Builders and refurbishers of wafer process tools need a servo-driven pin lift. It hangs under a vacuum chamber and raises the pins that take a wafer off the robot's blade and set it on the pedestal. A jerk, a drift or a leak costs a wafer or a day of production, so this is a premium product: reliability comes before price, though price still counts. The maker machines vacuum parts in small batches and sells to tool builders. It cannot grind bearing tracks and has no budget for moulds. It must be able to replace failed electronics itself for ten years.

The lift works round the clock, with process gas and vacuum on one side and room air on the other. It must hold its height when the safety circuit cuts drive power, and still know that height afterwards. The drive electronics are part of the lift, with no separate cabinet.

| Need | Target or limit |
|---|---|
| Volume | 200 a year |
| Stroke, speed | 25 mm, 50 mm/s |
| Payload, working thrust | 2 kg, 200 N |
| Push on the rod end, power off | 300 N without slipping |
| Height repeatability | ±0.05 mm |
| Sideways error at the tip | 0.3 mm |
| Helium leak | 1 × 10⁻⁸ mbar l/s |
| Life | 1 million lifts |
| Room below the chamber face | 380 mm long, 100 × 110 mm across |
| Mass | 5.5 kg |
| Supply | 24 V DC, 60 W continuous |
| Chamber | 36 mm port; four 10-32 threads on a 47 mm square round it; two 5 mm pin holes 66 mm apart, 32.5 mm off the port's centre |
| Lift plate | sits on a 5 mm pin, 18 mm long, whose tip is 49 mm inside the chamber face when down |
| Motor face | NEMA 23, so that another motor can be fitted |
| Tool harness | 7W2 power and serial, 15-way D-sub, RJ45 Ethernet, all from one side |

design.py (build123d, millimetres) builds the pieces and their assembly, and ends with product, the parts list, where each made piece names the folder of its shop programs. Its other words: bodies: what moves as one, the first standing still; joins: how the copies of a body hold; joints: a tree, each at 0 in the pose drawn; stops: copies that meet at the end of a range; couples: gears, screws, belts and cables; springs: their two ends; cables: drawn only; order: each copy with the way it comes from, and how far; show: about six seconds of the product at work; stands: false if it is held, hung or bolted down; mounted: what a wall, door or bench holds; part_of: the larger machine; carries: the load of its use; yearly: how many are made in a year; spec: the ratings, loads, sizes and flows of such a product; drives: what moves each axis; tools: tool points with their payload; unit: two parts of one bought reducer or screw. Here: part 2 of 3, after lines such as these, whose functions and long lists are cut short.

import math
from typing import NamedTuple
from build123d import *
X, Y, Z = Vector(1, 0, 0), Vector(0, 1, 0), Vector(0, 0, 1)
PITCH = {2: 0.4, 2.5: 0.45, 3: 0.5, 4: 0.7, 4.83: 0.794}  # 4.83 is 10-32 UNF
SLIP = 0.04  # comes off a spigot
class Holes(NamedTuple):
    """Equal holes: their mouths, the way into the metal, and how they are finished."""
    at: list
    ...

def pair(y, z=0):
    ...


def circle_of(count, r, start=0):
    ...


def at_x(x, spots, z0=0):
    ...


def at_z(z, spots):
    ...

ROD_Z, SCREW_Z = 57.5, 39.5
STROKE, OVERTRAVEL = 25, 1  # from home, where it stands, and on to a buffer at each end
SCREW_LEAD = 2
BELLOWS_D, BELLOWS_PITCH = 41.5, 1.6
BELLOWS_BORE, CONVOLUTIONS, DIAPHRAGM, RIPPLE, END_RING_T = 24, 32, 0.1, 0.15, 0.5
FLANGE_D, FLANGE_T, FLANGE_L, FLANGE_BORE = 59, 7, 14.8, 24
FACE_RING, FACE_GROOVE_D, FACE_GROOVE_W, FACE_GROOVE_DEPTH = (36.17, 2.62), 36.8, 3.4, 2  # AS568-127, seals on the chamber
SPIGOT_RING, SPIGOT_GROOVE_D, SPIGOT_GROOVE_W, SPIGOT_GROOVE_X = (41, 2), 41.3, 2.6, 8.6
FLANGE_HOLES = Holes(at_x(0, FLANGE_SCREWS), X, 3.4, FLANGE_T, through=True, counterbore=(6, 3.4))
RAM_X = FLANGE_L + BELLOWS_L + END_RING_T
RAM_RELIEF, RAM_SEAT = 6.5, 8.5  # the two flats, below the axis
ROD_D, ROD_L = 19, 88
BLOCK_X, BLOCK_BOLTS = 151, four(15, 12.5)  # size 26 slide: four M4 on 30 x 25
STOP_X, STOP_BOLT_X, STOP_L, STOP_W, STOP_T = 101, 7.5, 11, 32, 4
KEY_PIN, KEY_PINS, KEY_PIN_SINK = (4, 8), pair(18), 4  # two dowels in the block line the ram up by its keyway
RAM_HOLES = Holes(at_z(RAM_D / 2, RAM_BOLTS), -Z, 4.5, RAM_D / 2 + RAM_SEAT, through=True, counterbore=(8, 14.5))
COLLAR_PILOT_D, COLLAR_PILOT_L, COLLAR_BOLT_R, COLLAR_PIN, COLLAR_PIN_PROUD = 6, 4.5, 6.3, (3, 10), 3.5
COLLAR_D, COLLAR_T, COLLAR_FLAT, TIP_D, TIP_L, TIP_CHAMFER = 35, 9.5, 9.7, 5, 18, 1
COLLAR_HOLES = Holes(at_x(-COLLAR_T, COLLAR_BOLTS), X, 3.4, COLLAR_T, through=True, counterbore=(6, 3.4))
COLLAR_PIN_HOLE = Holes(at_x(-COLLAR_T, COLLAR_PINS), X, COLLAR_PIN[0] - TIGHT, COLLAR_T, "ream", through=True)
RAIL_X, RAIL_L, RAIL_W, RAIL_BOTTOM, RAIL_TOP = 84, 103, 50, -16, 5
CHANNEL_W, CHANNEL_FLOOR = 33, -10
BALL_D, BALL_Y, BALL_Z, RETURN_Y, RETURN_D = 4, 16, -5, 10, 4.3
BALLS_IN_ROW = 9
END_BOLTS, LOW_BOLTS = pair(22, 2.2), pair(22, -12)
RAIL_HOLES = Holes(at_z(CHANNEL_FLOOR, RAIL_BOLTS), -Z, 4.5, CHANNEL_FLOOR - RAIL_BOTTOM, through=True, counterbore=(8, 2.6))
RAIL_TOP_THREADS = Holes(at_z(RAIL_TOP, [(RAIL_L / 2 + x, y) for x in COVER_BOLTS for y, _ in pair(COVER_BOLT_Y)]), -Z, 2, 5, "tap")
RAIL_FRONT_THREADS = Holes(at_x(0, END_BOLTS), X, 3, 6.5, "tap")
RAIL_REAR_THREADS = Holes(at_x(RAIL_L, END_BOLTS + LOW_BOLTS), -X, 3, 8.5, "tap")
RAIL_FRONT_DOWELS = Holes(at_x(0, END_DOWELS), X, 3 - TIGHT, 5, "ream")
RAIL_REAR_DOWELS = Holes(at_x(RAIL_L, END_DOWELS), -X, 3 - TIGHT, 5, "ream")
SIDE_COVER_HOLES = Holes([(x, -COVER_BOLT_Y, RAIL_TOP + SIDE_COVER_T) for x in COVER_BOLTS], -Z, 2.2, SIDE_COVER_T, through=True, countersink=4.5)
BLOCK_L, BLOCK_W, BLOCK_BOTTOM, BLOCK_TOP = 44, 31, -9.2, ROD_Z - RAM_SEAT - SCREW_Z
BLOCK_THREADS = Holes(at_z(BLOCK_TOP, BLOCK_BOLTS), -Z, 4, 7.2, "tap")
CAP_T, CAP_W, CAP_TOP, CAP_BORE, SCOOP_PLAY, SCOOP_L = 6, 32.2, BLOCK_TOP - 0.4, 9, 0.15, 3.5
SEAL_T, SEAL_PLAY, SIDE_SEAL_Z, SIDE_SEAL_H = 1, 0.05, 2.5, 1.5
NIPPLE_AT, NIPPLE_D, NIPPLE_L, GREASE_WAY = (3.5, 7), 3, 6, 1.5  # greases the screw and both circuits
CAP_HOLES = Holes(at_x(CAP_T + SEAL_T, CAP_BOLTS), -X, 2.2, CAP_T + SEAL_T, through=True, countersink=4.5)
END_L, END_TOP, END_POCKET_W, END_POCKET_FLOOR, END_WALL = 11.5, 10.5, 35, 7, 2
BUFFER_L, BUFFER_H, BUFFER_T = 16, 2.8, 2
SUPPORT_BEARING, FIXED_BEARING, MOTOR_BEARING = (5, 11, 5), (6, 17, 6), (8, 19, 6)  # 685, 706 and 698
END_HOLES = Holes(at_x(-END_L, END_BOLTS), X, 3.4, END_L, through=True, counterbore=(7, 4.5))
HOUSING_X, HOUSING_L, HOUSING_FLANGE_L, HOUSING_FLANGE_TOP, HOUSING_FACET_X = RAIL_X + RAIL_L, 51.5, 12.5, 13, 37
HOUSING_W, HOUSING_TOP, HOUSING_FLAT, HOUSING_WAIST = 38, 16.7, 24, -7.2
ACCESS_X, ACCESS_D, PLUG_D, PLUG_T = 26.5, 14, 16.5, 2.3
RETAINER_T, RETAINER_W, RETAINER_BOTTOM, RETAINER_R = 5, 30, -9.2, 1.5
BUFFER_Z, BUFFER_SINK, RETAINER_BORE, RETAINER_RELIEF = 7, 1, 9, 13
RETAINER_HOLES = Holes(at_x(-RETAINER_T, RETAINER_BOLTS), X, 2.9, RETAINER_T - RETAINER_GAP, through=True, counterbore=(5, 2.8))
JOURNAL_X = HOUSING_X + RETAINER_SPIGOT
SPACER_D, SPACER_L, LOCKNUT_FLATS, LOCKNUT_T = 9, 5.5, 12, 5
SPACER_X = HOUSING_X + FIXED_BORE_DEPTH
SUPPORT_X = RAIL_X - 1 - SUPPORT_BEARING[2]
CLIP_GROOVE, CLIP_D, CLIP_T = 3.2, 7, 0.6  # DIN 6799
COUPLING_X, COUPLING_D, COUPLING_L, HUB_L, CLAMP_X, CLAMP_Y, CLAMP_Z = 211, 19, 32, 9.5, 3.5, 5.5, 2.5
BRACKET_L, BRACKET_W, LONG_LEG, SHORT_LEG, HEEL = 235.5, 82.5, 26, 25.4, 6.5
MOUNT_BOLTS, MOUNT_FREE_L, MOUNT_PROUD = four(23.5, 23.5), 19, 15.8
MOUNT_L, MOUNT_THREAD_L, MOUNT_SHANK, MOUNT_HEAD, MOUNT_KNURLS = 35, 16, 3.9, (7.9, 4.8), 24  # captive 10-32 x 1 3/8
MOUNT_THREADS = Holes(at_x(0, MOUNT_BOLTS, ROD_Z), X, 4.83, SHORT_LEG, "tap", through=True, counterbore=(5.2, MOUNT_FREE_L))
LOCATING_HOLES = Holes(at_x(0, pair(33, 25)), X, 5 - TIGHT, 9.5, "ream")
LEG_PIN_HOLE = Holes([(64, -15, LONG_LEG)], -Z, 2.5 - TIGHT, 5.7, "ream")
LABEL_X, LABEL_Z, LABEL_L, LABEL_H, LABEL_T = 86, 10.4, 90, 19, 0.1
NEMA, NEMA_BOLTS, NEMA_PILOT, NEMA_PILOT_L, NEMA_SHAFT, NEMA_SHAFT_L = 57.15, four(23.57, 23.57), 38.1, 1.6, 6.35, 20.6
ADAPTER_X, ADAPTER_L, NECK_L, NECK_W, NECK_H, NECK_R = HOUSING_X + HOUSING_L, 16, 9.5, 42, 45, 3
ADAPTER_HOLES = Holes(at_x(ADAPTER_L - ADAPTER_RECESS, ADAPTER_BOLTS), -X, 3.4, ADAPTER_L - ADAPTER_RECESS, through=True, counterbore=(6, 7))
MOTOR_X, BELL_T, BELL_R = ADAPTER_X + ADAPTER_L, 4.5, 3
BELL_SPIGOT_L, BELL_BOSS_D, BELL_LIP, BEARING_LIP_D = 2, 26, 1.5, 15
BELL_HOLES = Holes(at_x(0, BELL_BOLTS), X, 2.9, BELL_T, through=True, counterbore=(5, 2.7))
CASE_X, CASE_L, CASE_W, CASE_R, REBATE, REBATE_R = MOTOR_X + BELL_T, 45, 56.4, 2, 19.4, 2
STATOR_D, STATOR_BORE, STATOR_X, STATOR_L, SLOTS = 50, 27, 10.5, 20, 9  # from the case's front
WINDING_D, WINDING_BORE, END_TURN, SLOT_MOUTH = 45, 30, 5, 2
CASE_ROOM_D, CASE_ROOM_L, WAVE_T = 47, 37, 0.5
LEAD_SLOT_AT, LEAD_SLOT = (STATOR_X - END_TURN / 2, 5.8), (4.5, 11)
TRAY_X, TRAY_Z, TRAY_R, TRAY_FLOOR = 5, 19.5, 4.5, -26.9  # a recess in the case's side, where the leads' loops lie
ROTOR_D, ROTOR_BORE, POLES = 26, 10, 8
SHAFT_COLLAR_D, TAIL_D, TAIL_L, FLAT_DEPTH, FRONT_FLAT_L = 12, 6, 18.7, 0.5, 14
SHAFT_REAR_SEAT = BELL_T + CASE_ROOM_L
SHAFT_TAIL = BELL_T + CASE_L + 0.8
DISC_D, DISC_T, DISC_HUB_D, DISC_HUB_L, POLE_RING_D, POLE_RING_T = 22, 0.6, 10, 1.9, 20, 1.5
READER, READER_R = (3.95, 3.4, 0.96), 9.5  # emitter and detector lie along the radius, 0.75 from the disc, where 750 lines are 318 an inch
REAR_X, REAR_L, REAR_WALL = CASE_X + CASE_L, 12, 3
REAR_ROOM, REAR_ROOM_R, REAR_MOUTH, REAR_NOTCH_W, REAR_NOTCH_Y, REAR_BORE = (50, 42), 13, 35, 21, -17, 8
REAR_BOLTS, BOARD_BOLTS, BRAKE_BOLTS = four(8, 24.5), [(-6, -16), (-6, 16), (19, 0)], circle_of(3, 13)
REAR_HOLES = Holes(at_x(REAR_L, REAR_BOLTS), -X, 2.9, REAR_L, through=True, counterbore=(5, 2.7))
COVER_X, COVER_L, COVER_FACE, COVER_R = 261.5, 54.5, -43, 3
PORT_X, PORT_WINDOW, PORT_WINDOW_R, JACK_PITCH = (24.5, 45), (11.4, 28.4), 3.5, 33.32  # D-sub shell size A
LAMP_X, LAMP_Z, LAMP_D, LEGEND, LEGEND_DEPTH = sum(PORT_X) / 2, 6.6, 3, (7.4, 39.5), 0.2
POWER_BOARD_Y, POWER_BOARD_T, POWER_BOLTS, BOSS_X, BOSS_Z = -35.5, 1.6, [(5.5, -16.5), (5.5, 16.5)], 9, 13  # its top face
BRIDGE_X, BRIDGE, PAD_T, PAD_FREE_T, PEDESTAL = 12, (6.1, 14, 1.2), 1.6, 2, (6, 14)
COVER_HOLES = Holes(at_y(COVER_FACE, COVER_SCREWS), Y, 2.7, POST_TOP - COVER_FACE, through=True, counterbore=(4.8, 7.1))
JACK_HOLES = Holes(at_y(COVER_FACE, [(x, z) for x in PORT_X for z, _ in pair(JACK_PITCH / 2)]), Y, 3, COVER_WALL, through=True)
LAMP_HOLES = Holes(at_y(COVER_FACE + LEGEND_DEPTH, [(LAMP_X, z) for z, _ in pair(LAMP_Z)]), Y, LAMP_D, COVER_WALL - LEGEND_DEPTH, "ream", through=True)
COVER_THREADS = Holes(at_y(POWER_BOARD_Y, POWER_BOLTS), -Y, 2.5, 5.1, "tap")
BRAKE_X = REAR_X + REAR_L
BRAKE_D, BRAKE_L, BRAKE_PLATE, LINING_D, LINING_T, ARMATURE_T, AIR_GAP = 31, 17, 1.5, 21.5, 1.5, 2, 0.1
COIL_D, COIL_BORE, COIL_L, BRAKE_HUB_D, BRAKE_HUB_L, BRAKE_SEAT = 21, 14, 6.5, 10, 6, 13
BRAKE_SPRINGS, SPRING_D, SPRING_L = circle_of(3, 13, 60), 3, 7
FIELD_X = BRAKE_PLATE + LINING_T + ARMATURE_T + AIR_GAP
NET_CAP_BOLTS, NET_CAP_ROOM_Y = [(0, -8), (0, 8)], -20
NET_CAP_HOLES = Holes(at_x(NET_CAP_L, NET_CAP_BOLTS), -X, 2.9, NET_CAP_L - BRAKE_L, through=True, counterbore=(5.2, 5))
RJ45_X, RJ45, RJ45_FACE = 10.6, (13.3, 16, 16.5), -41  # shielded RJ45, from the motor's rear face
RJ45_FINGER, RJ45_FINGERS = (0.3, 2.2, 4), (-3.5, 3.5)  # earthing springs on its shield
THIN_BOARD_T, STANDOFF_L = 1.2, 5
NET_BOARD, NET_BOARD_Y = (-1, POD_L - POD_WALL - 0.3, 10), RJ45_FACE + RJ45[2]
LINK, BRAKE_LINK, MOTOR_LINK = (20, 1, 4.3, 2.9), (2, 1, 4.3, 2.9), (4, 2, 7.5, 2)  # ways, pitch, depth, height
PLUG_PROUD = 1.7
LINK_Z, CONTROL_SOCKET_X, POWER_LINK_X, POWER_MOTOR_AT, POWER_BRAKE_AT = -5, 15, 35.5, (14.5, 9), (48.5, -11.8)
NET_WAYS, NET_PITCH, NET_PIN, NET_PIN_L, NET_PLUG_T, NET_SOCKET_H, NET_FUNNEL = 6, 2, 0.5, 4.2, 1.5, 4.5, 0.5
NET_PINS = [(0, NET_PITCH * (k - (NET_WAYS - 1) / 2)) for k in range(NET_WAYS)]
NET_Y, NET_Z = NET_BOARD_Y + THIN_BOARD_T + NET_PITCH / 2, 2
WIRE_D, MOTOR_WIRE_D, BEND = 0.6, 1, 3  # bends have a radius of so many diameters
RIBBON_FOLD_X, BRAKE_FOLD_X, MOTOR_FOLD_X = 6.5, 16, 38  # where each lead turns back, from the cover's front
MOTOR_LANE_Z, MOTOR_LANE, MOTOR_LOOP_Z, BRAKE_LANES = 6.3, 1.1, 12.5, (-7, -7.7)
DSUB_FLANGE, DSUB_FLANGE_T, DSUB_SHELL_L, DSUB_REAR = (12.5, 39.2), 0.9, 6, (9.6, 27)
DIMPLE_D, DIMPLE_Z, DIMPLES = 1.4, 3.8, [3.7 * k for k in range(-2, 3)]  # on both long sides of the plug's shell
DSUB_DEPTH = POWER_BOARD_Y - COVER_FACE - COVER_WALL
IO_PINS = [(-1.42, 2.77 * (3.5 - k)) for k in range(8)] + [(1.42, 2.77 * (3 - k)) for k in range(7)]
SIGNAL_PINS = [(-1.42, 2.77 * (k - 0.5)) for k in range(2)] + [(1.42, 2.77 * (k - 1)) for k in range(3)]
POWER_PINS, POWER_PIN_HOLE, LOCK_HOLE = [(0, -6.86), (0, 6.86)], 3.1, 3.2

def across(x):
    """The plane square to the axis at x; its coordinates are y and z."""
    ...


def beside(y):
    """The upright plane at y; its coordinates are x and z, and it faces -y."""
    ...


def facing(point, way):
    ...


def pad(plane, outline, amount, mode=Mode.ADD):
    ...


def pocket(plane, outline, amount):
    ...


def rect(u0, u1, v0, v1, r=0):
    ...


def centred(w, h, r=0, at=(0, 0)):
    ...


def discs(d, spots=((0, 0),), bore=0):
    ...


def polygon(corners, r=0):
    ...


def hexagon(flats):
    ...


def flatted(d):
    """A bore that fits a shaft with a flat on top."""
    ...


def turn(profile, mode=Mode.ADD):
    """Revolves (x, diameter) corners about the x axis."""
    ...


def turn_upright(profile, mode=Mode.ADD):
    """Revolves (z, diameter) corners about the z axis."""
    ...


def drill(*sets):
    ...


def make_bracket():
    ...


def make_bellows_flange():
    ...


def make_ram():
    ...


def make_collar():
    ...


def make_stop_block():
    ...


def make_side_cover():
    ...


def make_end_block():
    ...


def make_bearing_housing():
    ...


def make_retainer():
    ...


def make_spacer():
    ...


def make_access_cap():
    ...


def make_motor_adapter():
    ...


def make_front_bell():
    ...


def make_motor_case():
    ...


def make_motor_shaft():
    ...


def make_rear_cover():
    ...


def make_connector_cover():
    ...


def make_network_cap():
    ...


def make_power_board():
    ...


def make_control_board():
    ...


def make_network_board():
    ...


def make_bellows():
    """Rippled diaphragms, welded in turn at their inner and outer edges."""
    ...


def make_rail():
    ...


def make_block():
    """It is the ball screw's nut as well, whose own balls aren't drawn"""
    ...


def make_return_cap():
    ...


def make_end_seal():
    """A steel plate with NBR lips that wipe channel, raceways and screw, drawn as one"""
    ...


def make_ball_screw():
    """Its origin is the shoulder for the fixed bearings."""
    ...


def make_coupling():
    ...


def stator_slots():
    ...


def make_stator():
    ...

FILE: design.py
def make_winding():
    with BuildPart() as p:
        for x in (-END_TURN, STATOR_L):
            turn([(x + u, d) for u, d in ((0, WINDING_BORE), (END_TURN, WINDING_BORE), (END_TURN, WINDING_D + 0.4), (0, WINDING_D + 0.4))])
        fillet(p.edges().group_by(Axis.X)[0].filter_by(GeomType.CIRCLE) + p.edges().group_by(Axis.X)[-1].filter_by(GeomType.CIRCLE), 1.5)
        pad(across(0), stator_slots(), STATOR_L)
    return p.part


def make_rotor():
    with BuildPart() as p:
        pad(across(0), discs(ROTOR_D, bore=ROTOR_BORE), STATOR_L)
        with Locations(across(STATOR_L / 2)), PolarLocations(ROTOR_D / 2, POLES):
            Box(5, 1, STATOR_L, mode=Mode.SUBTRACT)  # gaps between the magnets
    return p.part


def make_code_disc():
    with BuildPart() as p:
        pad(across(0), discs(DISC_HUB_D), DISC_HUB_L)
        pad(across(DISC_HUB_L), discs(DISC_D), DISC_T)
        pocket(across(0), flatted(TAIL_D + SLIP), DISC_HUB_L + DISC_T)
    return p.part


def make_brake_body():
    with BuildPart() as p:
        pad(across(0), discs(BRAKE_D, bore=BRAKE_HUB_D + 2), BRAKE_PLATE)
        pad(across(BRAKE_PLATE), discs(3.6, BRAKE_BOLTS), FIELD_X - BRAKE_PLATE)
        pad(across(FIELD_X), discs(BRAKE_D), BRAKE_L - FIELD_X)
        pocket(across(FIELD_X), discs(COIL_D, bore=COIL_BORE), COIL_L)
        pocket(across(FIELD_X), discs(BRAKE_HUB_D + 1), BRAKE_HUB_L)
        pocket(across(FIELD_X), discs(SPRING_D + 0.2, BRAKE_SPRINGS), SPRING_L - AIR_GAP)
        pocket(across(0), discs(2.2, BRAKE_BOLTS), BRAKE_L)
        pocket(across(BRAKE_SEAT), discs(5.4, BRAKE_BOLTS), BRAKE_L)
        pocket(across(BRAKE_L), discs(2.5, NET_CAP_BOLTS), -4.5)
    return p.part


def make_brake_armature():
    with BuildPart() as p:
        pad(across(0), discs(BRAKE_D - 1.6, bore=BRAKE_HUB_D + 2), ARMATURE_T)
        pocket(across(0), discs(3.7, BRAKE_BOLTS), ARMATURE_T)
    return p.part


def make_brake_disc():
    with BuildPart() as p:
        pad(across(0), discs(LINING_D), LINING_T)
        pad(across(0), discs(BRAKE_HUB_D), BRAKE_HUB_L)
        pocket(across(0), flatted(TAIL_D + SLIP), BRAKE_HUB_L)  # floats on the shaft's flat
    return p.part


def d_shape(w, h, r):
    """The D of a D-sub, wide side toward -x, its ends sloping 10 degrees."""
    lean = w * math.tan(math.radians(10)) / 2
    return polygon([(-w / 2, -h / 2 - lean / 2), (w / 2, -h / 2 + 1.5 * lean), (w / 2, h / 2 - 1.5 * lean), (-w / 2, h / 2 + lean / 2)], r)


def make_dsub_shell(w, h, dimples=()):
    """Shell size A; z = 0 is the flange's front."""
    nuts = [(0, z) for z, _ in pair(JACK_PITCH / 2)]
    with BuildPart() as p:
        pad(Plane.XY, centred(*DSUB_FLANGE, 1.5), -DSUB_FLANGE_T)
        pad(Plane.XY, d_shape(w + 1, h + 1, 3), DSUB_SHELL_L)
        fillet(p.faces().filter_by(Plane.XY).sort_by(Axis.Z)[1].inner_wires()[0].edges(), 0.4)  # the drawn shell's root
        pad(Plane.XY, discs(5, nuts), -DSUB_DEPTH)
        for y in dimples:
            with Locations(*[(x, y, DIMPLE_Z) for x, _ in pair((w + 1) / 2 + 0.3 * DIMPLE_D)]):
                Sphere(DIMPLE_D / 2, rotation=(0, 0, 90), mode=Mode.SUBTRACT)
        pocket(Plane.XY.offset(-DSUB_FLANGE_T), d_shape(w, h, 2.5), DSUB_SHELL_L + DSUB_FLANGE_T)
        pocket(Plane.XY, discs(2.845, nuts), -DSUB_DEPTH)
    return p.part


def make_dsub_insert(w, h, proud):
    with BuildPart() as p:
        pad(Plane.XY.offset(-DSUB_FLANGE_T), centred(*DSUB_REAR, 2), DSUB_FLANGE_T - DSUB_DEPTH)
        pad(Plane.XY.offset(-DSUB_FLANGE_T), d_shape(w, h, 2.5), DSUB_FLANGE_T + proud)
        if proud:
            pocket(Plane.XY.offset(proud), discs(1.3, IO_PINS), -5)
    return p.part


def make_contact(d):
    with BuildPart() as p:
        pad(Plane.XY, discs(d), 5.2)
        fillet(p.edges().sort_by(Axis.Z)[-1], 0.4 * d)
    return p.part


def make_jack_screw():
    with BuildPart() as p:
        pad(Plane.XY, hexagon(4.75), 4.8)
        pad(Plane.XY, discs(2.845), -6)
        turn_upright([(4.8, 0), (4.8, 3.2), (4.3, 2.3), (0.8, 2.3), (0.8, 0)], Mode.SUBTRACT)
    return p.part


def make_rj45_shield():
    with BuildPart() as p:
        pad(Plane.XY, centred(*RJ45[:2], 0.4), RJ45[2])
        for y in RJ45_FINGERS:
            pad(Plane.XY.offset(RJ45[2] - 0.2), centred(*RJ45_FINGER[:2], at=(-(RJ45[0] + RJ45_FINGER[0]) / 2, y)), -RJ45_FINGER[2])
        pocket(Plane.XY, centred(RJ45[0] - 0.6, RJ45[1] - 0.6), RJ45[2] - 0.3)
        pocket(Plane.XY, rect(-4.6, 5.9, -6.7, 6.7), RJ45[2])
    return p.part


def make_rj45_body():
    with BuildPart() as p:
        pad(Plane.XY, centred(RJ45[0] - 0.6, RJ45[1] - 0.6), RJ45[2] - 0.3)
        for x0, x1, half in ((-4.4, 2.5, 5.95), (2.5, 4.1, 3.2), (4.1, 5.5, 2.1)):  # the plug, and the steps for its latch
            pocket(Plane.XY.offset(RJ45[2]), rect(x0, x1, -half, half), -12.5)
    return p.part


def socket_width(kind):
    return (kind[0] + 2) * kind[1]


def plug_section(kind, grip=0):
    """Keyed by two notched corners."""
    half, low, high = socket_width(kind) / 2 - 0.6 + grip, 0.4, kind[3] - 0.4
    return polygon([(-half, low), (half, low), (half, high - 0.4), (half - 0.4, high), (0.4 - half, high), (-half, high - 0.4)])


def make_socket(kind):
    """Stands on z = 0, its mouth toward +x."""
    with BuildPart() as p:
        pad(Plane.XY, centred(kind[2], socket_width(kind)), kind[3])
        pocket(across(kind[2] / 2), plug_section(kind), 1 - kind[2])
    return p.part


def make_plug(kind):
    with BuildPart() as p:
        pad(across(kind[2] / 2 + PLUG_PROUD), plug_section(kind, 0.04), 1 - kind[2] - PLUG_PROUD)
    return p.part


def make_network_socket():
    """Stands on z = 0; a funnel leads each pin in."""
    with BuildPart() as p:
        pad(Plane.XY, centred(NET_PITCH, NET_WAYS * NET_PITCH), NET_SOCKET_H)
        drill(Holes(at_z(NET_SOCKET_H, NET_PINS), -Z, NET_PIN - 0.04, NET_SOCKET_H, through=True, countersink=NET_PIN + 2 * NET_FUNNEL))
    return p.part


def make_network_plug():
    """Its pins point to -z."""
    with BuildPart() as p:
        pad(Plane.XY, centred(NET_PITCH, NET_WAYS * NET_PITCH), NET_PLUG_T)
        pad(Plane.XY, discs(NET_PIN, NET_PINS), -NET_PIN_L)
    return p.part


def make_slab(length, width, height):
    with BuildPart() as p:
        pad(Plane.XY, centred(length, width), height)
    return p.part


def make_ring(d, bore, length):
    with BuildPart() as p:
        pad(Plane.XY, discs(d, bore=bore), length)
    return p.part


def make_headed_pin(d, length, head_d, head_t, bore=0):
    with BuildPart() as p:
        turn_upright([(-length, bore), (-length, d - 0.4), (0.4 - length, d), (0, d), (0, head_d), (head_t / 2, head_d), (head_t, head_d - head_t), (head_t, bore)])
    return p.part


# ---- Standard parts
def shank(d, length):
    return [(-length, 0), (-length, 0.76 * d), (0.12 * d - length, d)]


def make_cap_screw(d, length, vent=0):
    head, key = {2: (3.8, 1.5), 2.5: (4.5, 2), 3: (5.5, 2.5), 4: (7, 3)}[d]
    with BuildPart() as p:
        turn_upright([*shank(d, length), (0, d), (0, head), (0.9 * d, head), (d, 0.9 * head), (d, 0)])
        pocket(Plane.XY.offset(d), hexagon(key), -0.55 * d)
        if vent:
            pocket(Plane.XY.offset(d), discs(vent), -d - length)
    return p.part


def make_button_screw(d, length):
    head, high, key = {2: (4, 1.6, 1.3), 2.5: (4.7, 1.4, 1.5), 4: (7.6, 2.2, 2.5)}[d]
    with BuildPart() as p:
        turn_upright([*shank(d, length), (0, d), (0, head), (0.2 * high, head), (0.55 * high, 0.87 * head), (0.85 * high, 0.63 * head), (high, 0.45 * head), (high, 0)])
        pocket(Plane.XY.offset(high), hexagon(key), -0.65 * high)
    return p.part


def make_countersunk_screw(d, length):
    with BuildPart() as p:
        turn_upright([*shank(d, length), (-0.62 * d, d), (0, 2.24 * d), (0, 0)])
        pocket(Plane.XY, hexagon(0.65 * d), -0.45 * d)
    return p.part


def make_set_screw(d, length):
    with BuildPart() as p:
        turn_upright([*shank(d, length), (0, d), (0, 0)])
        pocket(Plane.XY, hexagon(d / 2), -d / 2)
    return p.part


def make_mounting_screw():
    d, (head, high), neck = MOUNT_THREADS.d, MOUNT_HEAD, MOUNT_THREAD_L - MOUNT_L
    with BuildPart() as p:
        turn_upright([*shank(d, MOUNT_L), (neck, d), (neck + 0.5, MOUNT_SHANK), (0, MOUNT_SHANK), (0, head - 0.6), (0.3, head), (high - 0.5, head), (high, head - 1), (high, 0)])
        pocket(Plane.XY.offset(high), hexagon(3.97), -2.8)
        pocket(Plane.XY.offset(0.4), discs(0.4, circle_of(MOUNT_KNURLS, head / 2 + 0.05, 180 / MOUNT_KNURLS)), high - 1)
    return p.part


def make_dowel(d, length):
    with BuildPart() as p:
        pad(Plane.XY, discs(d), length)
        chamfer(p.edges().filter_by(GeomType.CIRCLE), d / 10)
    return p.part


def make_bearing_ring(sizes, outer):
    bore, d, width = sizes
    split = bore + 0.32 * (d - bore)
    with BuildPart() as p:
        pad(Plane.XY, discs(d, bore=split + 0.1) if outer else discs(split, bore=bore), width)
    return p.part


def make_o_ring(bore, cord):
    with BuildPart() as p:
        Torus((bore + cord) / 2, cord / 2)
    return p.part


def make_ball():
    with BuildPart() as p:
        Sphere(BALL_D / 2)
    return p.part


def make_locknut():
    with BuildPart() as p:
        pad(across(0), hexagon(LOCKNUT_FLATS), LOCKNUT_T)
        turn([(0, FIXED_BEARING[0]), (0, LOCKNUT_FLATS), (0.6, 14), (LOCKNUT_T - 0.6, 14), (LOCKNUT_T, LOCKNUT_FLATS), (LOCKNUT_T, FIXED_BEARING[0])], Mode.INTERSECT)
        pocket(Plane.XY, discs(3, [(LOCKNUT_T / 2, 0)]), LOCKNUT_FLATS)
    return p.part


def make_clip():
    with BuildPart() as p:
        pad(Plane.XY, discs(CLIP_D, bore=CLIP_GROOVE), CLIP_T)
        pocket(Plane.XY, rect(0, CLIP_D, -0.42 * CLIP_GROOVE, 0.42 * CLIP_GROOVE), CLIP_T)
    return p.part


# ---- Places
def on_screw(x):
    return Pos(x, 0, SCREW_Z)


def on_rod(x):
    return Pos(x, 0, ROD_Z)


def seated(place, holes, out=0):
    """Where the screws or pins of these holes bear, z pointing out of the work."""
    return [place * facing(Vector(p) + holes.into * (holes.counterbore[1] - out), -holes.into) for p in holes.at]


def ball_places():
    """The two loaded rows, spread over the block's length; the balls on their way back aren't drawn"""
    return [Pos(BLOCK_X + BLOCK_L * ((k + 0.5) / BALLS_IN_ROW - 0.5), y, z + SCREW_Z) for k in range(BALLS_IN_ROW) for y, z in pair(BALL_Y, BALL_Z)]


ALONG = Rot(0, 90, 0)  # lays a standard part's z along the axis
FLIP = Rot(0, 0, 180)
RAM, COLLAR, RAIL, HOUSING, BLOCK = on_rod(RAM_X), on_rod(RAM_X - ROD_L), on_screw(RAIL_X), on_screw(HOUSING_X), on_screw(BLOCK_X)
MOTOR, CASE, REAR, COVER, BRAKE = on_screw(MOTOR_X), on_screw(CASE_X), on_screw(REAR_X), on_screw(COVER_X), on_screw(BRAKE_X)
CAPS = [on_screw(BLOCK_X - BLOCK_L / 2) * FLIP, on_screw(BLOCK_X + BLOCK_L / 2)]
SIDES = [on_screw(RAIL_X + RAIL_L / 2), on_screw(RAIL_X + RAIL_L / 2) * FLIP]
FIXED_BEARINGS = [on_screw(JOURNAL_X + k * FIXED_BEARING[2]) * ALONG for k in range(2)]
MOTOR_BEARINGS = [on_screw(MOTOR_X + x) * ALONG for x in (BELL_LIP, SHAFT_REAR_SEAT)]
POWER = COVER * beside(POWER_BOARD_Y + POWER_BOARD_T).location
NETWORK = BRAKE * beside(NET_BOARD_Y + THIN_BOARD_T).location
CONTROL = REAR * Plane((STANDOFF_L + THIN_BOARD_T, 0, 0), x_dir=-Y, z_dir=-X).location
PORTS = [POWER * Pos(x, 0, POWER_BOARD_T + DSUB_DEPTH) for x in PORT_X]
UNDER = Rot(180, 0, 0)
LINKS = [CONTROL * Pos(CONTROL_SOCKET_X, LINK_Z, THIN_BOARD_T), POWER * Pos(POWER_LINK_X, LINK_Z) * FLIP * UNDER]
MOTOR_SOCKET = POWER * Pos(*POWER_MOTOR_AT) * UNDER
BRAKE_SOCKET = POWER * Pos(*POWER_BRAKE_AT) * FLIP * UNDER
NET_SOCKET, NET_PLUG = (Plane((x, NET_Y, SCREW_Z + NET_Z), x_dir=Y, z_dir=X).location for x in (REAR_X + STANDOFF_L + THIN_BOARD_T, BRAKE_X + NET_BOARD[0]))
STOP_BUFFER_X = RAIL_X - END_L + END_WALL

if __name__ == "__main__":
    screw_m3x20, screw_m25x8, screw_m4x20, dowel, buffer = make_cap_screw(3, 20), make_cap_screw(2.5, 8), make_cap_screw(4, 20), make_dowel(3, 8), make_slab(BUFFER_H, BUFFER_L, BUFFER_T)
    ball, return_cap, end_seal, side_cover, button_m25x6 = make_ball(), make_return_cap(), make_end_seal(), make_side_cover(), make_button_screw(2.5, 6)
    assembly = Compound(children=[
        Location() * make_bracket(),  # Bracket-1
        *[p * make_dowel(5, 16) for p in seated(Location(), LOCATING_HOLES, -LOCATING_HOLES.depth)],  # Locating pin
        *[p * make_dowel(2.5, 12) for p in seated(Location(), LEG_PIN_HOLE, -LEG_PIN_HOLE.depth)],  # Leg pin
        *[facing(p, X) * make_mounting_screw() for p in at_x(SHORT_LEG + MOUNT_PROUD, MOUNT_BOLTS, ROD_Z)],  # Mounting screw
        Pos(LABEL_X, 0, LABEL_Z) * beside(-BRACKET_W / 2).location * make_slab(LABEL_L, LABEL_H, LABEL_T),  # Label-1
        on_rod(0) * make_bellows_flange(),  # Bellows flange-1
        *[p * make_cap_screw(3, 10) for p in seated(on_rod(0), FLANGE_HOLES)],  # Flange screw
        on_rod(FACE_GROOVE_DEPTH - FACE_RING[1] / 2) * ALONG * make_o_ring(*FACE_RING),  # Chamber O-ring-1
        on_rod(SPIGOT_GROOVE_X + SPIGOT_GROOVE_W / 2) * ALONG * make_o_ring(*SPIGOT_RING),  # Spigot O-ring-1
        on_rod(FLANGE_L) * make_bellows(),  # Bellows-1
        on_rod(RAM_X - END_RING_T) * ALONG * make_ring(BELLOWS_D, BELLOWS_BORE, END_RING_T),  # Bellows end ring-1
        RAM * make_ram(),  # Ram-1
        COLLAR * make_collar(),  # Collar-1
        *[p * make_dowel(*COLLAR_PIN) for p in seated(COLLAR, COLLAR_PIN_HOLE, -COLLAR_T - COLLAR_PIN_PROUD)],  # Collar pin
        *[p * make_cap_screw(3, 12, vent=0.8) for p in seated(COLLAR, COLLAR_HOLES)],  # Collar screw
        Pos(STOP_X, 0, ROD_Z - RAM_RELIEF) * make_stop_block(),  # Stop block-1
        *[p * screw_m4x20 for p in seated(RAM, RAM_HOLES)[:4]],  # Ram screw
        *[p * make_cap_screw(4, 16) for p in seated(RAM, RAM_HOLES)[4:]],  # Stop screw
        RAIL * make_rail(),  # Rail-1
        *[p * make_button_screw(4, 12) for p in seated(RAIL, RAIL_HOLES)],  # Rail screw
        *[p * dowel for h in (RAIL_FRONT_DOWELS, RAIL_REAR_DOWELS) for p in seated(RAIL, h, -h.depth)],  # Rail dowel
        *[p * side_cover for p in SIDES],  # Side cover
        *[p * make_countersunk_screw(2, 6) for side in SIDES for p in seated(side, SIDE_COVER_HOLES)],  # Side cover screw
        RAIL * make_end_block(),  # End block-1
        *[p * make_cap_screw(3, 12) for p in seated(RAIL, END_HOLES)],  # End block screw
        Pos(STOP_BUFFER_X, 0, SCREW_Z + END_POCKET_FLOOR + BUFFER_H / 2) * ALONG * buffer,  # Buffer-1
        Pos(HOUSING_X - RETAINER_T + BUFFER_SINK - BUFFER_T, 0, SCREW_Z + BUFFER_Z) * ALONG * buffer,  # Buffer-2
        BLOCK * make_block(),  # Block-1
        *[p * ball for p in ball_places()],  # Ball
        *[p * return_cap for p in CAPS],  # Return cap
        *[p * end_seal for p in CAPS],  # End seal
        *[p * make_countersunk_screw(2, 10) for cap in CAPS for p in seated(cap, CAP_HOLES)],  # Return cap screw
        *[BLOCK * Pos(0, y, SIDE_SEAL_Z) * make_slab(BLOCK_L, (CHANNEL_W - BLOCK_W) / 2, SIDE_SEAL_H) for y, _ in pair((CHANNEL_W + BLOCK_W) / 4)],  # Side seal
        CAPS[1] * Pos(*NIPPLE_AT, CAP_TOP) * make_headed_pin(NIPPLE_D, NIPPLE_L, 4.6, 1.8, 0.8),  # Grease nipple-1
        *[BLOCK * Pos(*p, BLOCK_TOP - KEY_PIN_SINK) * make_dowel(*KEY_PIN) for p in KEY_PINS],  # Key pin
        on_screw(JOURNAL_X) * make_ball_screw(),  # Ball screw-1
        on_screw(SUPPORT_X) * ALONG * make_bearing_ring(SUPPORT_BEARING, False),  # Support bearing inner-1
        on_screw(SUPPORT_X) * ALONG * make_bearing_ring(SUPPORT_BEARING, True),  # Support bearing outer-1
        on_screw(SUPPORT_X - CLIP_T) * ALONG * make_clip(),  # Circlip-1
        HOUSING * make_bearing_housing(),  # Bearing housing-1
        *[HOUSING * facing(p, X) * screw_m3x20 for p in at_x(HOUSING_FLANGE_L, END_BOLTS + LOW_BOLTS)],  # Housing screw
        *[p * make_bearing_ring(FIXED_BEARING, False) for p in FIXED_BEARINGS],  # Fixed bearing inner
        *[p * make_bearing_ring(FIXED_BEARING, True) for p in FIXED_BEARINGS],  # Fixed bearing outer
        HOUSING * make_retainer(),  # Retainer-1
        *[p * screw_m25x8 for p in seated(HOUSING, RETAINER_HOLES)],  # Retainer screw
        on_screw(SPACER_X) * make_spacer(),  # Spacer-1
        on_screw(SPACER_X + SPACER_L) * make_locknut(),  # Locknut-1
        on_screw(SPACER_X + SPACER_L) * Pos(LOCKNUT_T / 2, 0, LOCKNUT_FLATS / 2) * make_set_screw(3, 3),  # Locknut set screw-1
        on_screw(COUPLING_X) * make_coupling(),  # Coupling-1
        *[Pos(COUPLING_X + x, CLAMP_Y, SCREW_Z + CLAMP_Z) * screw_m25x8 for x in (CLAMP_X, COUPLING_L - CLAMP_X)],  # Clamp screw
        HOUSING * Pos(ACCESS_X, 0, HOUSING_TOP) * make_access_cap(),  # Access cap-1
        on_screw(ADAPTER_X) * make_motor_adapter(),  # Motor adapter-1
        *[p * make_cap_screw(3, 14) for p in seated(on_screw(ADAPTER_X), ADAPTER_HOLES)],  # Adapter screw
        MOTOR * make_front_bell(),  # Front bell-1
        *[p * screw_m25x8 for p in seated(MOTOR, BELL_HOLES)],  # Bell screw
        *[MOTOR * facing(p, X) * make_cap_screw(4, 10) for p in at_x(BELL_T, NEMA_BOLTS)],  # Motor screw
        CASE * make_motor_case(),  # Motor case-1
        CASE * Pos(STATOR_X, 0, 0) * make_stator(),  # Stator-1
        CASE * Pos(STATOR_X, 0, 0) * make_winding(),  # Winding-1
        CASE * Pos(STATOR_X, 0, 0) * make_rotor(),  # Rotor-1
        MOTOR * make_motor_shaft(),  # Motor shaft-1
        *[p * make_bearing_ring(MOTOR_BEARING, False) for p in MOTOR_BEARINGS],  # Motor bearing inner
        *[p * make_bearing_ring(MOTOR_BEARING, True) for p in MOTOR_BEARINGS],  # Motor bearing outer
        MOTOR_BEARINGS[1] * Pos(0, 0, MOTOR_BEARING[2]) * make_ring(MOTOR_BEARING[1] - 0.3, BEARING_LIP_D, WAVE_T),  # Wave washer-1
        on_screw(MOTOR_X + SHAFT_TAIL) * make_code_disc(),  # Code disc-1
        on_screw(MOTOR_X + SHAFT_TAIL + DISC_HUB_L - POLE_RING_T) * ALONG * make_ring(POLE_RING_D, DISC_HUB_D, POLE_RING_T),  # Pole ring-1
        CONTROL * make_control_board(),  # Control board-1
        CONTROL * Pos(-READER_R, 0, THIN_BOARD_T) * make_slab(*READER),  # Encoder reader-1
        *[REAR * facing(p, X) * make_ring(4, 2.2, STANDOFF_L) for p in at_x(0, BOARD_BOLTS)],  # Board spacer
        *[REAR * facing(p, X) * make_button_screw(2, 10) for p in at_x(STANDOFF_L + THIN_BOARD_T, BOARD_BOLTS)],  # Control board screw
        REAR * make_rear_cover(),  # Rear cover-1
        *[p * make_cap_screw(2.5, 16) for p in seated(REAR, REAR_HOLES)],  # Rear cover screw
        BRAKE * make_brake_body(),  # Brake body-1
        BRAKE * Pos(FIELD_X + 0.5, 0, 0) * ALONG * make_ring(COIL_D, COIL_BORE, COIL_L - 0.5),  # Brake coil-1
        BRAKE * Pos(BRAKE_PLATE + LINING_T, 0, 0) * make_brake_armature(),  # Brake armature-1
        *[BRAKE * facing(p, X) * make_ring(SPRING_D, SPRING_D - 1, SPRING_L) for p in at_x(FIELD_X - AIR_GAP, BRAKE_SPRINGS)],  # Brake spring
        BRAKE * Pos(BRAKE_PLATE, 0, 0) * make_brake_disc(),  # Brake disc-1
        *[BRAKE * facing(p, X) * make_cap_screw(2, 16) for p in at_x(BRAKE_SEAT, BRAKE_BOLTS)],  # Brake screw
        BRAKE * make_network_cap(),  # Network cap-1

        *[p * button_m25x6 for p in seated(BRAKE, NET_CAP_HOLES)],  # Network cap screw
        NETWORK * make_network_board(),  # Network board-1
        NETWORK * Pos(RJ45_X, 0, THIN_BOARD_T) * make_rj45_shield(),  # RJ45 shield-1
        NETWORK * Pos(RJ45_X, 0, THIN_BOARD_T) * make_rj45_body(),  # RJ45 jack-1
        COVER * make_connector_cover(),  # Connector cover-1
        *[p * screw_m25x8 for p in seated(COVER, COVER_HOLES)],  # Cover screw
        *[p * make_headed_pin(LAMP_D + 0.07, 6, 3.4, 0.6) for p in seated(COVER, LAMP_HOLES)],  # Light pipe
        POWER * make_power_board(),  # Power board-1
        *[p * button_m25x6 for p in seated(COVER, COVER_THREADS, POWER_BOARD_T)],  # Power board screw
        POWER * Pos(BRIDGE_X, 0, POWER_BOARD_T) * make_slab(*BRIDGE),  # Bridge-1
        POWER * Pos(BRIDGE_X, 0, POWER_BOARD_T + BRIDGE[2]) * make_slab(*BRIDGE[:2], PAD_FREE_T),  # Thermal pad-1
        PORTS[0] * make_dsub_shell(6.9, 23.7),  # IO port shell-1
        PORTS[0] * make_dsub_insert(6.9, 23.7, DSUB_SHELL_L),  # IO port-1
        PORTS[1] * make_dsub_shell(8.4, 25.3, DIMPLES),  # Power port shell-1
        PORTS[1] * make_dsub_insert(8.4, 25.3, 0),  # Power port-1
        *[PORTS[1] * Pos(*p) * make_contact(3.6) for p in POWER_PINS],  # Power contact
        *[PORTS[1] * Pos(*p) * make_contact(1) for p in SIGNAL_PINS],  # Signal contact
        *[p * make_jack_screw() for p in seated(COVER, JACK_HOLES)],  # Jack screw
        *[p * make_socket(LINK) for p in LINKS],  # Link socket
        *[p * make_plug(LINK) for p in LINKS],  # Link plug
        NET_SOCKET * make_network_socket(),  # Network socket-1
        NET_PLUG * make_network_plug(),  # Network plug-1
        MOTOR_SOCKET * make_socket(MOTOR_LINK),  # Motor socket-1
        MOTOR_SOCKET * make_plug(MOTOR_LINK),  # Motor plug-1
        BRAKE_SOCKET * make_socket(BRAKE_LINK),  # Brake socket-1
        BRAKE_SOCKET * make_plug(BRAKE_LINK),  # Brake plug-1
    ])


# ---- The product
def copies(name, last, first=1):
    return [f"{name}-{k}" for k in range(first, last + 1)]


def made(folder, material, finish):
    return {"folder": folder, "material": material, "finish": finish}


def bought(name, finish, material, grams=None, **more):
    return {"bought": name, "finish": finish, "material": material, **({"grams": grams} if grams else {}), **more}


def standard(name):
    return {"bought": name, "finish": "stainless steel"}


def thread(male, d, pitch, start, end):
    return {"male": male, "d": d, "pitch": pitch, "from": list(start), "to": list(end)}


def tapped(*sets):
    return [thread(False, h.d, PITCH[h.d], p, Vector(p) + h.into * h.depth) for h in sets for p in h.at]


def put(names, way=None, travel=30, **more):
    return {"put": [names] if isinstance(names, str) else names, **({"from": list(way), "travel": travel} if way else {}), **more}


def bearing(name, k=1):
    return [f"{name} inner-{k}", f"{name} outer-{k}"]


def lead_ends(place, kind, outward=1):
    """Where each wire leaves a plug, from the bottom or the front one on, and its way."""
    ways, pitch, depth, height = kind
    ends = [(place * Pos(depth / 2 + PLUG_PROUD, pitch * (k - (ways - 1) / 2), height / 2)).position for k in range(ways)]
    return [(p, Plane(place).x_dir * outward) for p in sorted(ends, key=lambda p: (round(p.Z, 2), p.X))]


def wire(d, colour, *points):
    return {"d": d, "finish": f"{colour} plastic", "through": [["frame", [round(v, 2) for v in p], [round(v, 2) for v in way]] for p, way in points]}


def u_turn(start, way, aside):
    """Half a circle, which ends that far aside."""
    start = Vector(start)
    return [(start, way), (start + aside / 2 + way * aside.length / 2, aside.normalized()), (start + aside, -way)]


def cables():
    """Each lead lies in a loop in the case's tray, 70 mm long or more: the connector cover stands open at a right angle while they are plugged in."""
    wires, r, floor = [], BEND * MOTOR_WIRE_D, TRAY_FLOOR - MOTOR_WIRE_D / 2 - 0.1
    for k, ((end, way), colour) in enumerate(zip(lead_ends(MOTOR_SOCKET, MOTOR_LINK, -1)[::-1], ("green", "red", "black", "white"))):
        x, off = CASE_X + LEAD_SLOT_AT[0] - 1, MOTOR_LANE_Z + k * MOTOR_LANE
        z, rim = SCREW_Z + off, -math.sqrt((WINDING_D / 2) ** 2 - off ** 2)
        loop = u_turn((COVER_X + MOTOR_FOLD_X, floor, z), X, 2 * Z * (MOTOR_LOOP_Z - off))
        wires.append(wire(MOTOR_WIRE_D, colour, ((x, rim, z), -Y), ((x, floor + r, z), -Y), ((x + r, floor, z), X), *loop, (end, way)))
    r, floor = BEND * WIRE_D, TRAY_FLOOR - WIRE_D / 2 - 0.1
    for (start, out), (end, way) in zip(lead_ends(LINKS[0], LINK), lead_ends(LINKS[1], LINK, -1)):
        wires.append(wire(WIRE_D, "grey", (start, out), ((start.X, floor + r, end.Z), -Y), ((start.X - r, floor, end.Z), -X),
                          *u_turn((COVER_X + RIBBON_FOLD_X, floor, end.Z), -X, -2 * r * Y), ((end.X - 6, floor - 2 * r, end.Z), X), (end, way)))
    x, y = BRAKE_X - REAR_WALL - 1.2, REAR_NOTCH_Y - 1.3
    for (end, way), off, colour in zip(lead_ends(BRAKE_SOCKET, BRAKE_LINK, -1), BRAKE_LANES, ("red", "black")):
        coil, z, rim = BRAKE_X + FIELD_X + COIL_L, SCREW_Z + off, -math.sqrt((BRAKE_D / 2) ** 2 - off ** 2)
        wires.append(wire(WIRE_D, colour, ((coil, rim, z), -Y), ((coil, y + r, z), -Y), ((coil - r, y, z), -X), ((x + r, y, z), -X), ((x, y - r, z), -Y), ((x, floor, z), -Y), ((x - r, floor - r, z), -X),
                          *u_turn((COVER_X + BRAKE_FOLD_X, floor - r, z), -X, Z * (end.Z - z)), ((end.X - 6, floor - r, end.Z), X), (end, way)))
    return wires


ALUMINIUM, STAINLESS, BLACK = "aluminium 6061-T6", "stainless steel 316", "black anodised"
BELLOWS = "edge-welded bellows AM350, heat treated, 41.5 x 24, 32 convolutions, free length 54.4, 2 N/mm"
BELLOWS_STEEL = "stainless spring steel 301"
SLIDE = "U-rail ball screw slide, size 26, rail 50 x 103, screw 8 x 2, preloaded Gothic arches, sealed, 84 N m static, without end housings"
CODE_DISC = "reflective encoder code disc 22 mm, 750 lines and index, on a hub with a magnet ring of 8 poles"
STATOR = "frameless brushless servomotor stator 50 x 20, 24 V, 0.2 N m at 2.7 A, 4 A peak"
BRAKE_UNIT = "spring-applied holding brake 31 x 17, 0.15 N m, 24 V 5 W"
IO_PORT, POWER_PORT = "D-sub socket DA-15, vertical, surface-mount contacts, board locks with 4-40 inserts", "combination D-sub plug 7W2, vertical, 4-40 inserts, 20 A"
JACK = "shielded RJ45 jack with magnetics, vertical"
FIXED = "angular-contact ball bearing 706, 6 x 17 x 6, paired"
PORT_THREADS = [thread(False, 2.845, 0.635, (0, z, 0), (0, z, -DSUB_DEPTH)) for z, _ in pair(JACK_PITCH / 2)]
LOCK_X = SPACER_X + SPACER_L - JOURNAL_X
BLOCK_PARTS = ["Block-1", *copies("Return cap", 2), *copies("End seal", 2), *copies("Side seal", 2), *copies("Return cap screw", 4), "Grease nipple-1",
               *copies("Ball", len(ball_places()))]
RATED_TORQUE, PEAK_TORQUE, EFFICIENCY = 0.2, 0.3, 0.9
THRUST_PER_TORQUE = 2 * math.pi * EFFICIENCY * 1000 / SCREW_LEAD
TIP = [RAM_X - ROD_L - COLLAR_T - TIP_L, 0, ROD_Z]
BRAKE_PARTS = ["Brake body-1", "Brake coil-1", "Brake armature-1", *copies("Brake spring", 3), "Brake disc-1"]

product = {
    "name": "Servo-driven wafer pin lift",
    "yearly": 200,
    "part_of": "semiconductor process chamber",
    "pieces": {
        "Bracket": made("bracket", ALUMINIUM, "aluminium"),
        "Bellows flange": made("bellows_flange", STAINLESS, "stainless steel"),
        "Ram": made("ram", STAINLESS, "stainless steel"),
        "Collar": made("collar", STAINLESS, "stainless steel"),
        "Stop block": made("stop_block", "stainless steel 304", "stainless steel"),
        "Side cover": made("side_cover", "aluminium 6063-T6", BLACK),
        "End block": made("end_block", ALUMINIUM, BLACK),
        "Bearing housing": made("bearing_housing", ALUMINIUM, BLACK),
        "Retainer": made("retainer", ALUMINIUM, BLACK),
        "Spacer": made("spacer", "stainless steel 303", "stainless steel"),
        "Access cap": made("access_cap", "acetal (POM)", "black plastic"),
        "Motor adapter": made("motor_adapter", ALUMINIUM, BLACK),
        "Front bell": made("front_bell", ALUMINIUM, BLACK),
        "Motor case": made("motor_case", ALUMINIUM, BLACK),
        "Motor shaft": made("motor_shaft", "stainless steel 303", "stainless steel"),
        "Rear cover": made("rear_cover", ALUMINIUM, BLACK),
        "Connector cover": made("connector_cover", ALUMINIUM, BLACK),
        "Network cap": made("network_cap", "PA12", "black plastic"),
        "Power board": made("power_board", "FR4", "green plastic"),
        "Control board": made("control_board", "FR4", "green plastic"),
        "Network board": made("network_board", "FR4", "green plastic"),
        "Bellows": bought(BELLOWS, "stainless steel", BELLOWS_STEEL, flexible=True),
        "Bellows end ring": bought(BELLOWS, "stainless steel", STAINLESS),
        "Chamber O-ring": bought("ORING 36.17x2.62", "black rubber", "rubber FKM"),
        "Spigot O-ring": bought("ORING 41x2", "black rubber", "rubber FKM"),
        "Label": bought("self-adhesive polyester label 90 x 19, blank", "#e4e4dc plastic", "PET", flexible=True),
        "Mounting screw": bought("captive socket cap screw 10-32 x 1 3/8", "stainless steel", "stainless steel 304", hosted=True,
                                 threads=[thread(True, MOUNT_THREADS.d, PITCH[MOUNT_THREADS.d], (0, 0, MOUNT_THREAD_L - MOUNT_L), (0, 0, -MOUNT_L))]),
        "Buffer": bought("urethane buffer strip 16 x 2.8 x 2", "black rubber", "TPU"),
        "Collar screw": bought("vented socket cap screw M3 x 12, silver-plated", "stainless steel", STAINLESS, threads=[thread(True, 3, PITCH[3], (0, 0, 0), (0, 0, -12))]),
        "Rail": bought(SLIDE, "blackened steel", "bearing steel 100Cr6", threads=tapped(RAIL_TOP_THREADS, RAIL_FRONT_THREADS, RAIL_REAR_THREADS)),
        "Block": bought(SLIDE, "blackened steel", "case-hardening steel 16MnCr5", threads=tapped(BLOCK_THREADS)),
        "Ball": bought(SLIDE, "steel", "bearing steel 100Cr6"),
        "Return cap": bought(SLIDE, "black plastic", "acetal (POM)"),
        "End seal": bought(SLIDE, "blackened steel", "steel DC01"),
        "Side seal": bought(SLIDE, "black rubber", "rubber NBR"),
        "Return cap screw": bought(SLIDE, "steel", "bolt steel 23MnB4"),
        "Grease nipple": bought(SLIDE, "blackened steel", "mild steel S235"),
        "Ball screw": bought(SLIDE, "steel", "bearing steel 100Cr6", 42, threads=[thread(True, 6, 0.75, (LOCK_X - 0.5, 0, 0), (LOCK_X + LOCKNUT_T, 0, 0))]),
        "Fixed bearing inner": bought(FIXED, "steel", "bearing steel 100Cr6", 2),
        "Fixed bearing outer": bought(FIXED, "steel", "bearing steel 100Cr6", 4),
        "Locknut": bought("ball screw locknut RN6, M6 x 0.75, 12 x 5", "blackened steel", "steel C45",
                          threads=[thread(False, 6, 0.75, (0, 0, 0), (LOCKNUT_T, 0, 0)), thread(False, 3, PITCH[3], (LOCKNUT_T / 2, 0, LOCKNUT_FLATS / 2), (LOCKNUT_T / 2, 0, FIXED_BEARING[0] / 2))]),
        "Coupling": bought("double-disc clamp coupling 19 x 32, bores 5 and 6.35, 1 N m", "aluminium", "aluminium 7075-T6", 19,
                           threads=[thread(False, 2.5, PITCH[2.5], (x, CLAMP_Y, -0.4), (x, CLAMP_Y, -7)) for x in (CLAMP_X, COUPLING_L - CLAMP_X)]),
        "Stator": bought(STATOR, "steel", "electrical steel M270-35A", 140),
        "Winding": bought(STATOR, "copper", "copper", 80),
        "Rotor": bought("frameless servomotor rotor 26 x 20, 8 magnets", "nickel", "mild steel S235", 66),
        "Wave washer": bought("wave spring washer 18.7 x 15, free height 1.2", "steel", "spring steel", flexible=True),
        "Code disc": bought(CODE_DISC, "chrome", ALUMINIUM, 1),
        "Pole ring": bought(CODE_DISC, "black plastic", "PA6", 1.3),  # ferrite bonded in nylon
        "Encoder reader": bought("reflective optical encoder reader AEDR-8710, A, B and index, 318 lines an inch, 5 V", "black plastic", "PBT-GF30", 0.1),
        "Brake body": bought(BRAKE_UNIT, "zinc steel", "mild steel S235", 60, threads=[thread(False, 2.5, PITCH[2.5], (BRAKE_L, *p), (BRAKE_L - 4.5, *p)) for p in NET_CAP_BOLTS]),
        "Brake coil": bought(BRAKE_UNIT, "copper", "copper", 9),
        "Brake armature": bought(BRAKE_UNIT, "zinc steel", "mild steel S235", 9),
        "Brake spring": bought(BRAKE_UNIT, "steel", "spring steel", 0.2),
        "Brake disc": bought(BRAKE_UNIT, "brown plastic", "phenolic laminate", 1.5),
        "Board spacer": bought("spacer 4 x 2.2 x 5", "brass", "brass C360"),
        "Light pipe": bought("press-in light pipe 3 x 6 with crush ribs", "light grey plastic", "PC"),
        "Bridge": bought("four half bridges DRV8412DDW, 3 A, 6 A peak", "black plastic", "bakelite", 0.3),
        "Thermal pad": bought("thermal gap pad 2 mm, tacky", "grey rubber", "silicone"),
        "IO port shell": bought(IO_PORT, "nickel", "steel DC01", 6, threads=PORT_THREADS),
        "IO port": bought(IO_PORT, "black plastic", "PBT-GF30 V0", 4),
        "Power port shell": bought(POWER_PORT, "nickel", "steel DC01", 6, threads=PORT_THREADS),
        "Power port": bought(POWER_PORT, "black plastic", "PBT-GF30 V0", 3),
        "Power contact": bought(POWER_PORT, "gold", "brass C360"),
        "Signal contact": bought(POWER_PORT, "gold", "brass C360"),
        "Jack screw": bought("D-sub jack screw 4-40 x 6", "nickel", "free-cutting steel 11SMnPb30", threads=[thread(True, 2.845, 0.635, (0, 0, 0), (0, 0, -6))]),
        "RJ45 shield": bought(JACK, "nickel", "brass C260", 2),
        "RJ45 jack": bought(JACK, "black plastic", "PBT-GF30 V0", 3),
        **{f"{use} {half}": bought(f"{series} {half}", "white plastic", "PA6-GF30 V0") for half in ("socket", "plug") for use, series in (
            ("Link", "JST SH 20-way 1 A"), ("Network", "board-to-board 6-way 2 mm 2 A"), ("Brake", "JST SH 2-way 1 A"), ("Motor", "Molex Pico-Lock 4-way 6 A"))},
        **{name: standard(size) for name, size in {
            "Locating pin": "ISO2338 5x16", "Leg pin": "ISO2338 2.5x12", "Rail dowel": "ISO2338 3x8", "Key pin": "ISO2338 4x8", "Collar pin": "ISO2338 3x10", "Circlip": "DIN6799 3.2", "Locknut set screw": "ISO4026 M3x3",
            "Support bearing inner": "BEARING 685", "Support bearing outer": "BEARING 685", "Motor bearing inner": "BEARING 698", "Motor bearing outer": "BEARING 698",
            "Flange screw": "ISO4762 M3x10", "Ram screw": "ISO4762 M4x20", "Stop screw": "ISO4762 M4x16", "Rail screw": "ISO7380 M4x12", "Side cover screw": "ISO10642 M2x6",
            "End block screw": "ISO4762 M3x12", "Housing screw": "ISO4762 M3x20",
            "Retainer screw": "ISO4762 M2.5x8", "Clamp screw": "ISO4762 M2.5x8", "Adapter screw": "ISO4762 M3x14", "Bell screw": "ISO4762 M2.5x8",
            "Control board screw": "ISO7045 M2x10", "Rear cover screw": "ISO4762 M2.5x16", "Brake screw": "ISO4762 M2x16", "Network cap screw": "ISO7380 M2.5x6",
            "Power board screw": "ISO7380 M2.5x6"}.items()},
        "Motor screw": {"bought": "ISO4762 M4x10", "finish": "blackened steel"},
        "Cover screw": {"bought": "ISO4762 M2.5x8", "finish": "blackened steel"},
    },
    "bodies": {
        "frame": ["Bracket-1"],
        "carriage": [*BLOCK_PARTS, *copies("Key pin", 2), "Ram-1", *copies("Ram screw", 4), "Stop block-1", *copies("Stop screw", 2),
                     "Collar-1", "Collar pin-1", *copies("Collar screw", 2), "Bellows end ring-1"],
        "spindle": ["Ball screw-1", "Support bearing inner-1", "Circlip-1", *copies("Fixed bearing inner", 2), "Spacer-1", "Locknut-1", "Locknut set screw-1", "Coupling-1", *copies("Clamp screw", 2),
                    "Motor shaft-1", "Rotor-1", *copies("Motor bearing inner", 2), "Code disc-1", "Pole ring-1", "Brake disc-1"],
    },
    "joins": [
        ["Bellows-1", "Bellows flange-1", "weld"], ["Bellows end ring-1", "Ram-1", "weld"],  # micro-plasma edge welds on the lips, leak-tested with helium
        *[[pin, "Bracket-1", "press"] for pin in (*copies("Locating pin", 2), "Leg pin-1")],
        *[[pin, "Rail-1", "press"] for pin in copies("Rail dowel", 4)],
        *[[pin, "Block-1", "press"] for pin in copies("Key pin", 2)], ["Collar pin-1", "Collar-1", "press"],
        ["Label-1", "Bracket-1", "glue"], ["Buffer-1", "End block-1", "glue"], ["Buffer-2", "Retainer-1", "glue"],
        ["Chamber O-ring-1", "Bellows flange-1", "press"],  # it only clings, stretched onto the groove's inner wall, until the chamber squeezes it
        ["Access cap-1", "Bearing housing-1", "press"],
        ["Coupling-1", "Ball screw-1", "clamp"], ["Coupling-1", "Motor shaft-1", "clamp"],
        ["Stator-1", "Motor case-1", "glue"], ["Rotor-1", "Motor shaft-1", "glue"], ["Code disc-1", "Motor shaft-1", "glue"],
        ["Thermal pad-1", "Bridge-1", "glue"],  # it sticks by its own tack, and is squeezed by a fifth
        ["Motor bearing outer-2", "Motor case-1", "glue"],  # bonded under the wave washer's preload
        *[[ring, "Motor shaft-1", "press"] for ring in copies("Motor bearing inner", 2)],  # k5 seats, drawn at their nominal size
        *[[pipe, "Connector cover-1", "press"] for pipe in copies("Light pipe", 2)],
        *[[part, "Power board-1", "solder"] for part in ("IO port shell-1", "Power port shell-1", "Bridge-1", "Link socket-2", "Motor socket-1", "Brake socket-1")],
        *[[part, "Control board-1", "solder"] for part in ("Encoder reader-1", "Link socket-1", "Network socket-1")],
        *[[part, "Network board-1", "solder"] for part in ("RJ45 shield-1", "Network plug-1")],
        # The motor's plug latches, the small ones hold by their detents or contact springs
        *[[f"{use} plug-{k}", f"{use} socket-{k}", "press"] for use, k in (("Link", 1), ("Link", 2), ("Network", 1), ("Motor", 1), ("Brake", 1))],
    ],
    "joints": [
        {"name": "lift", "type": "slide", "on": "frame", "moves": "carriage", "at": [BLOCK_X, 0, SCREW_Z + BALL_Z], "axis": [-1, 0, 0], "range": [-OVERTRAVEL, STROKE + OVERTRAVEL]},
        {"name": "spindle", "type": "hinge", "on": "frame", "moves": "spindle", "at": [JOURNAL_X + FIXED_BEARING[2], 0, SCREW_Z], "axis": [1, 0, 0]},
    ],
    "couples": [{"follows": "spindle", "drive": "lift", "ratio": 360 / SCREW_LEAD, "between": ["Ball screw-1", "Block-1"], "unit": True}],
    "stops": [{"joint": "lift", "at": -OVERTRAVEL, "between": ["End seal-2", "Buffer-2"]}, {"joint": "lift", "at": STROKE + OVERTRAVEL, "between": ["Stop block-1", "Buffer-1"]}],
    "springs": [{"copy": "Bellows-1", "from": ["frame", [FLANGE_L, 0, ROD_Z]], "to": ["carriage", [RAM_X - END_RING_T, 0, ROD_Z]]}],
    "drives": [{"joint": "lift", "by": ["Stator-1", "Rotor-1"], "rated": round(RATED_TORQUE * THRUST_PER_TORQUE), "peak": round(PEAK_TORQUE * THRUST_PER_TORQUE), "speed": 50, "brake": True}],
    "tools": [{"on": "Collar-1", "at": TIP, "payload_kg": 2}],
    # Drive power, 24 V, 3.3 A peak: from the tool through the 7W2 plug's power contacts and a 5 A fuse. The tool's stop circuit cuts it, and the brake closes.
    # Control power, 24 V, 0.15 A: pin 15 of the I/O port, fused; a diode from each feed. It stays on in a stop, so the count is kept; the controller sees the drive power gone,
    # turns the bridge off, and moves again only at the tool's command.
    # 5 V, 0.5 A: step-down converter on the power board; feeds current amplifiers, I/O chip and lamps, by the link harness the control board, and by a fuse and a diode both ports.
    # 3.3 V, 0.25 A: regulator on the control board; feeds the controller, the RS-232 transceiver, the Hall and temperature sensors, and by its plug the network board.
    # 12 V, 30 mA: regulator on the power board, for the bridge's gates.
    # Motor, 4 A peak: three half bridges of the DRV8412, by three phase leads and an earth lead through the slot in the case. Shunts in two phases close the current loop and time
    # an overload; the bridge itself limits at 4.1 A. Its heat warning and a sensor at the case's rear wall stop the drive.
    # Brake, 0.2 A: the fourth half bridge, by two leads through the rear cover's notch.
    # Encoder: its reader and three Hall sensors stand on the control board, so the motor holds the load before the brake opens. To home, at the tool's command, the axis creeps
    # onto its lower buffer at a quarter of its thrust and rises to the index, half a turn on. An I/O line tells the tool that the pins are down.
    "cables": cables(),
    # Screws go in with threadlocker, but for the mounting screws and the collar's, which stand in vacuum and are plated against galling.
    "order": [
        put("Bracket-1"), put(copies("Locating pin", 2), -X), put("Leg pin-1", Z), put(copies("Mounting screw", 4), X, 40),
        {"group": "slide", "steps": [
            put(["Rail-1", *BLOCK_PARTS, "Ball screw-1"]), put(copies("Key pin", 2), Z), put(copies("Rail dowel", 2), -X), put(copies("Rail dowel", 4, 3), X),
            put(bearing("Support bearing"), -X), put("Circlip-1", Z), put("End block-1", -X), put(copies("End block screw", 2), -X), put("Buffer-1", Z),
            put(copies("Side cover", 2), Z), put(copies("Side cover screw", 4), Z),
            {"group": "housing", "steps": [
                put("Bearing housing-1"), put(bearing("Fixed bearing", 2), -X), put(bearing("Fixed bearing", 1), -X), put("Retainer-1", -X), put(copies("Retainer screw", 4), -X), put("Buffer-2", -X)]},
            put("@housing", X, 60), put(copies("Housing screw", 4), X, 70), put("Spacer-1", X, 50), put("Locknut-1", X, 50), put("Locknut set screw-1", Z)]},
        put("@slide", Z, 80), put(["Rail screw-1", "Rail screw-3"], Z, 50),
        put(["Rail screw-2", "Rail screw-4"], Z, 50, aside={part: [-STROKE, 0, 0] for part in (*BLOCK_PARTS, *copies("Key pin", 2))}),  # the block is run forward to uncover them
        put("Motor adapter-1", X), put(copies("Adapter screw", 4), X),
        {"group": "feedthrough", "steps": [put("Ram-1"), put(["Bellows-1", "Bellows end ring-1"], -X, 100), put("Bellows flange-1", -X, 60), put("Spigot O-ring-1", X, 170)]},
        put("@feedthrough", path=[[-16, 0, 0], [0, 0, 1.25], [-180, 0, 0]]),
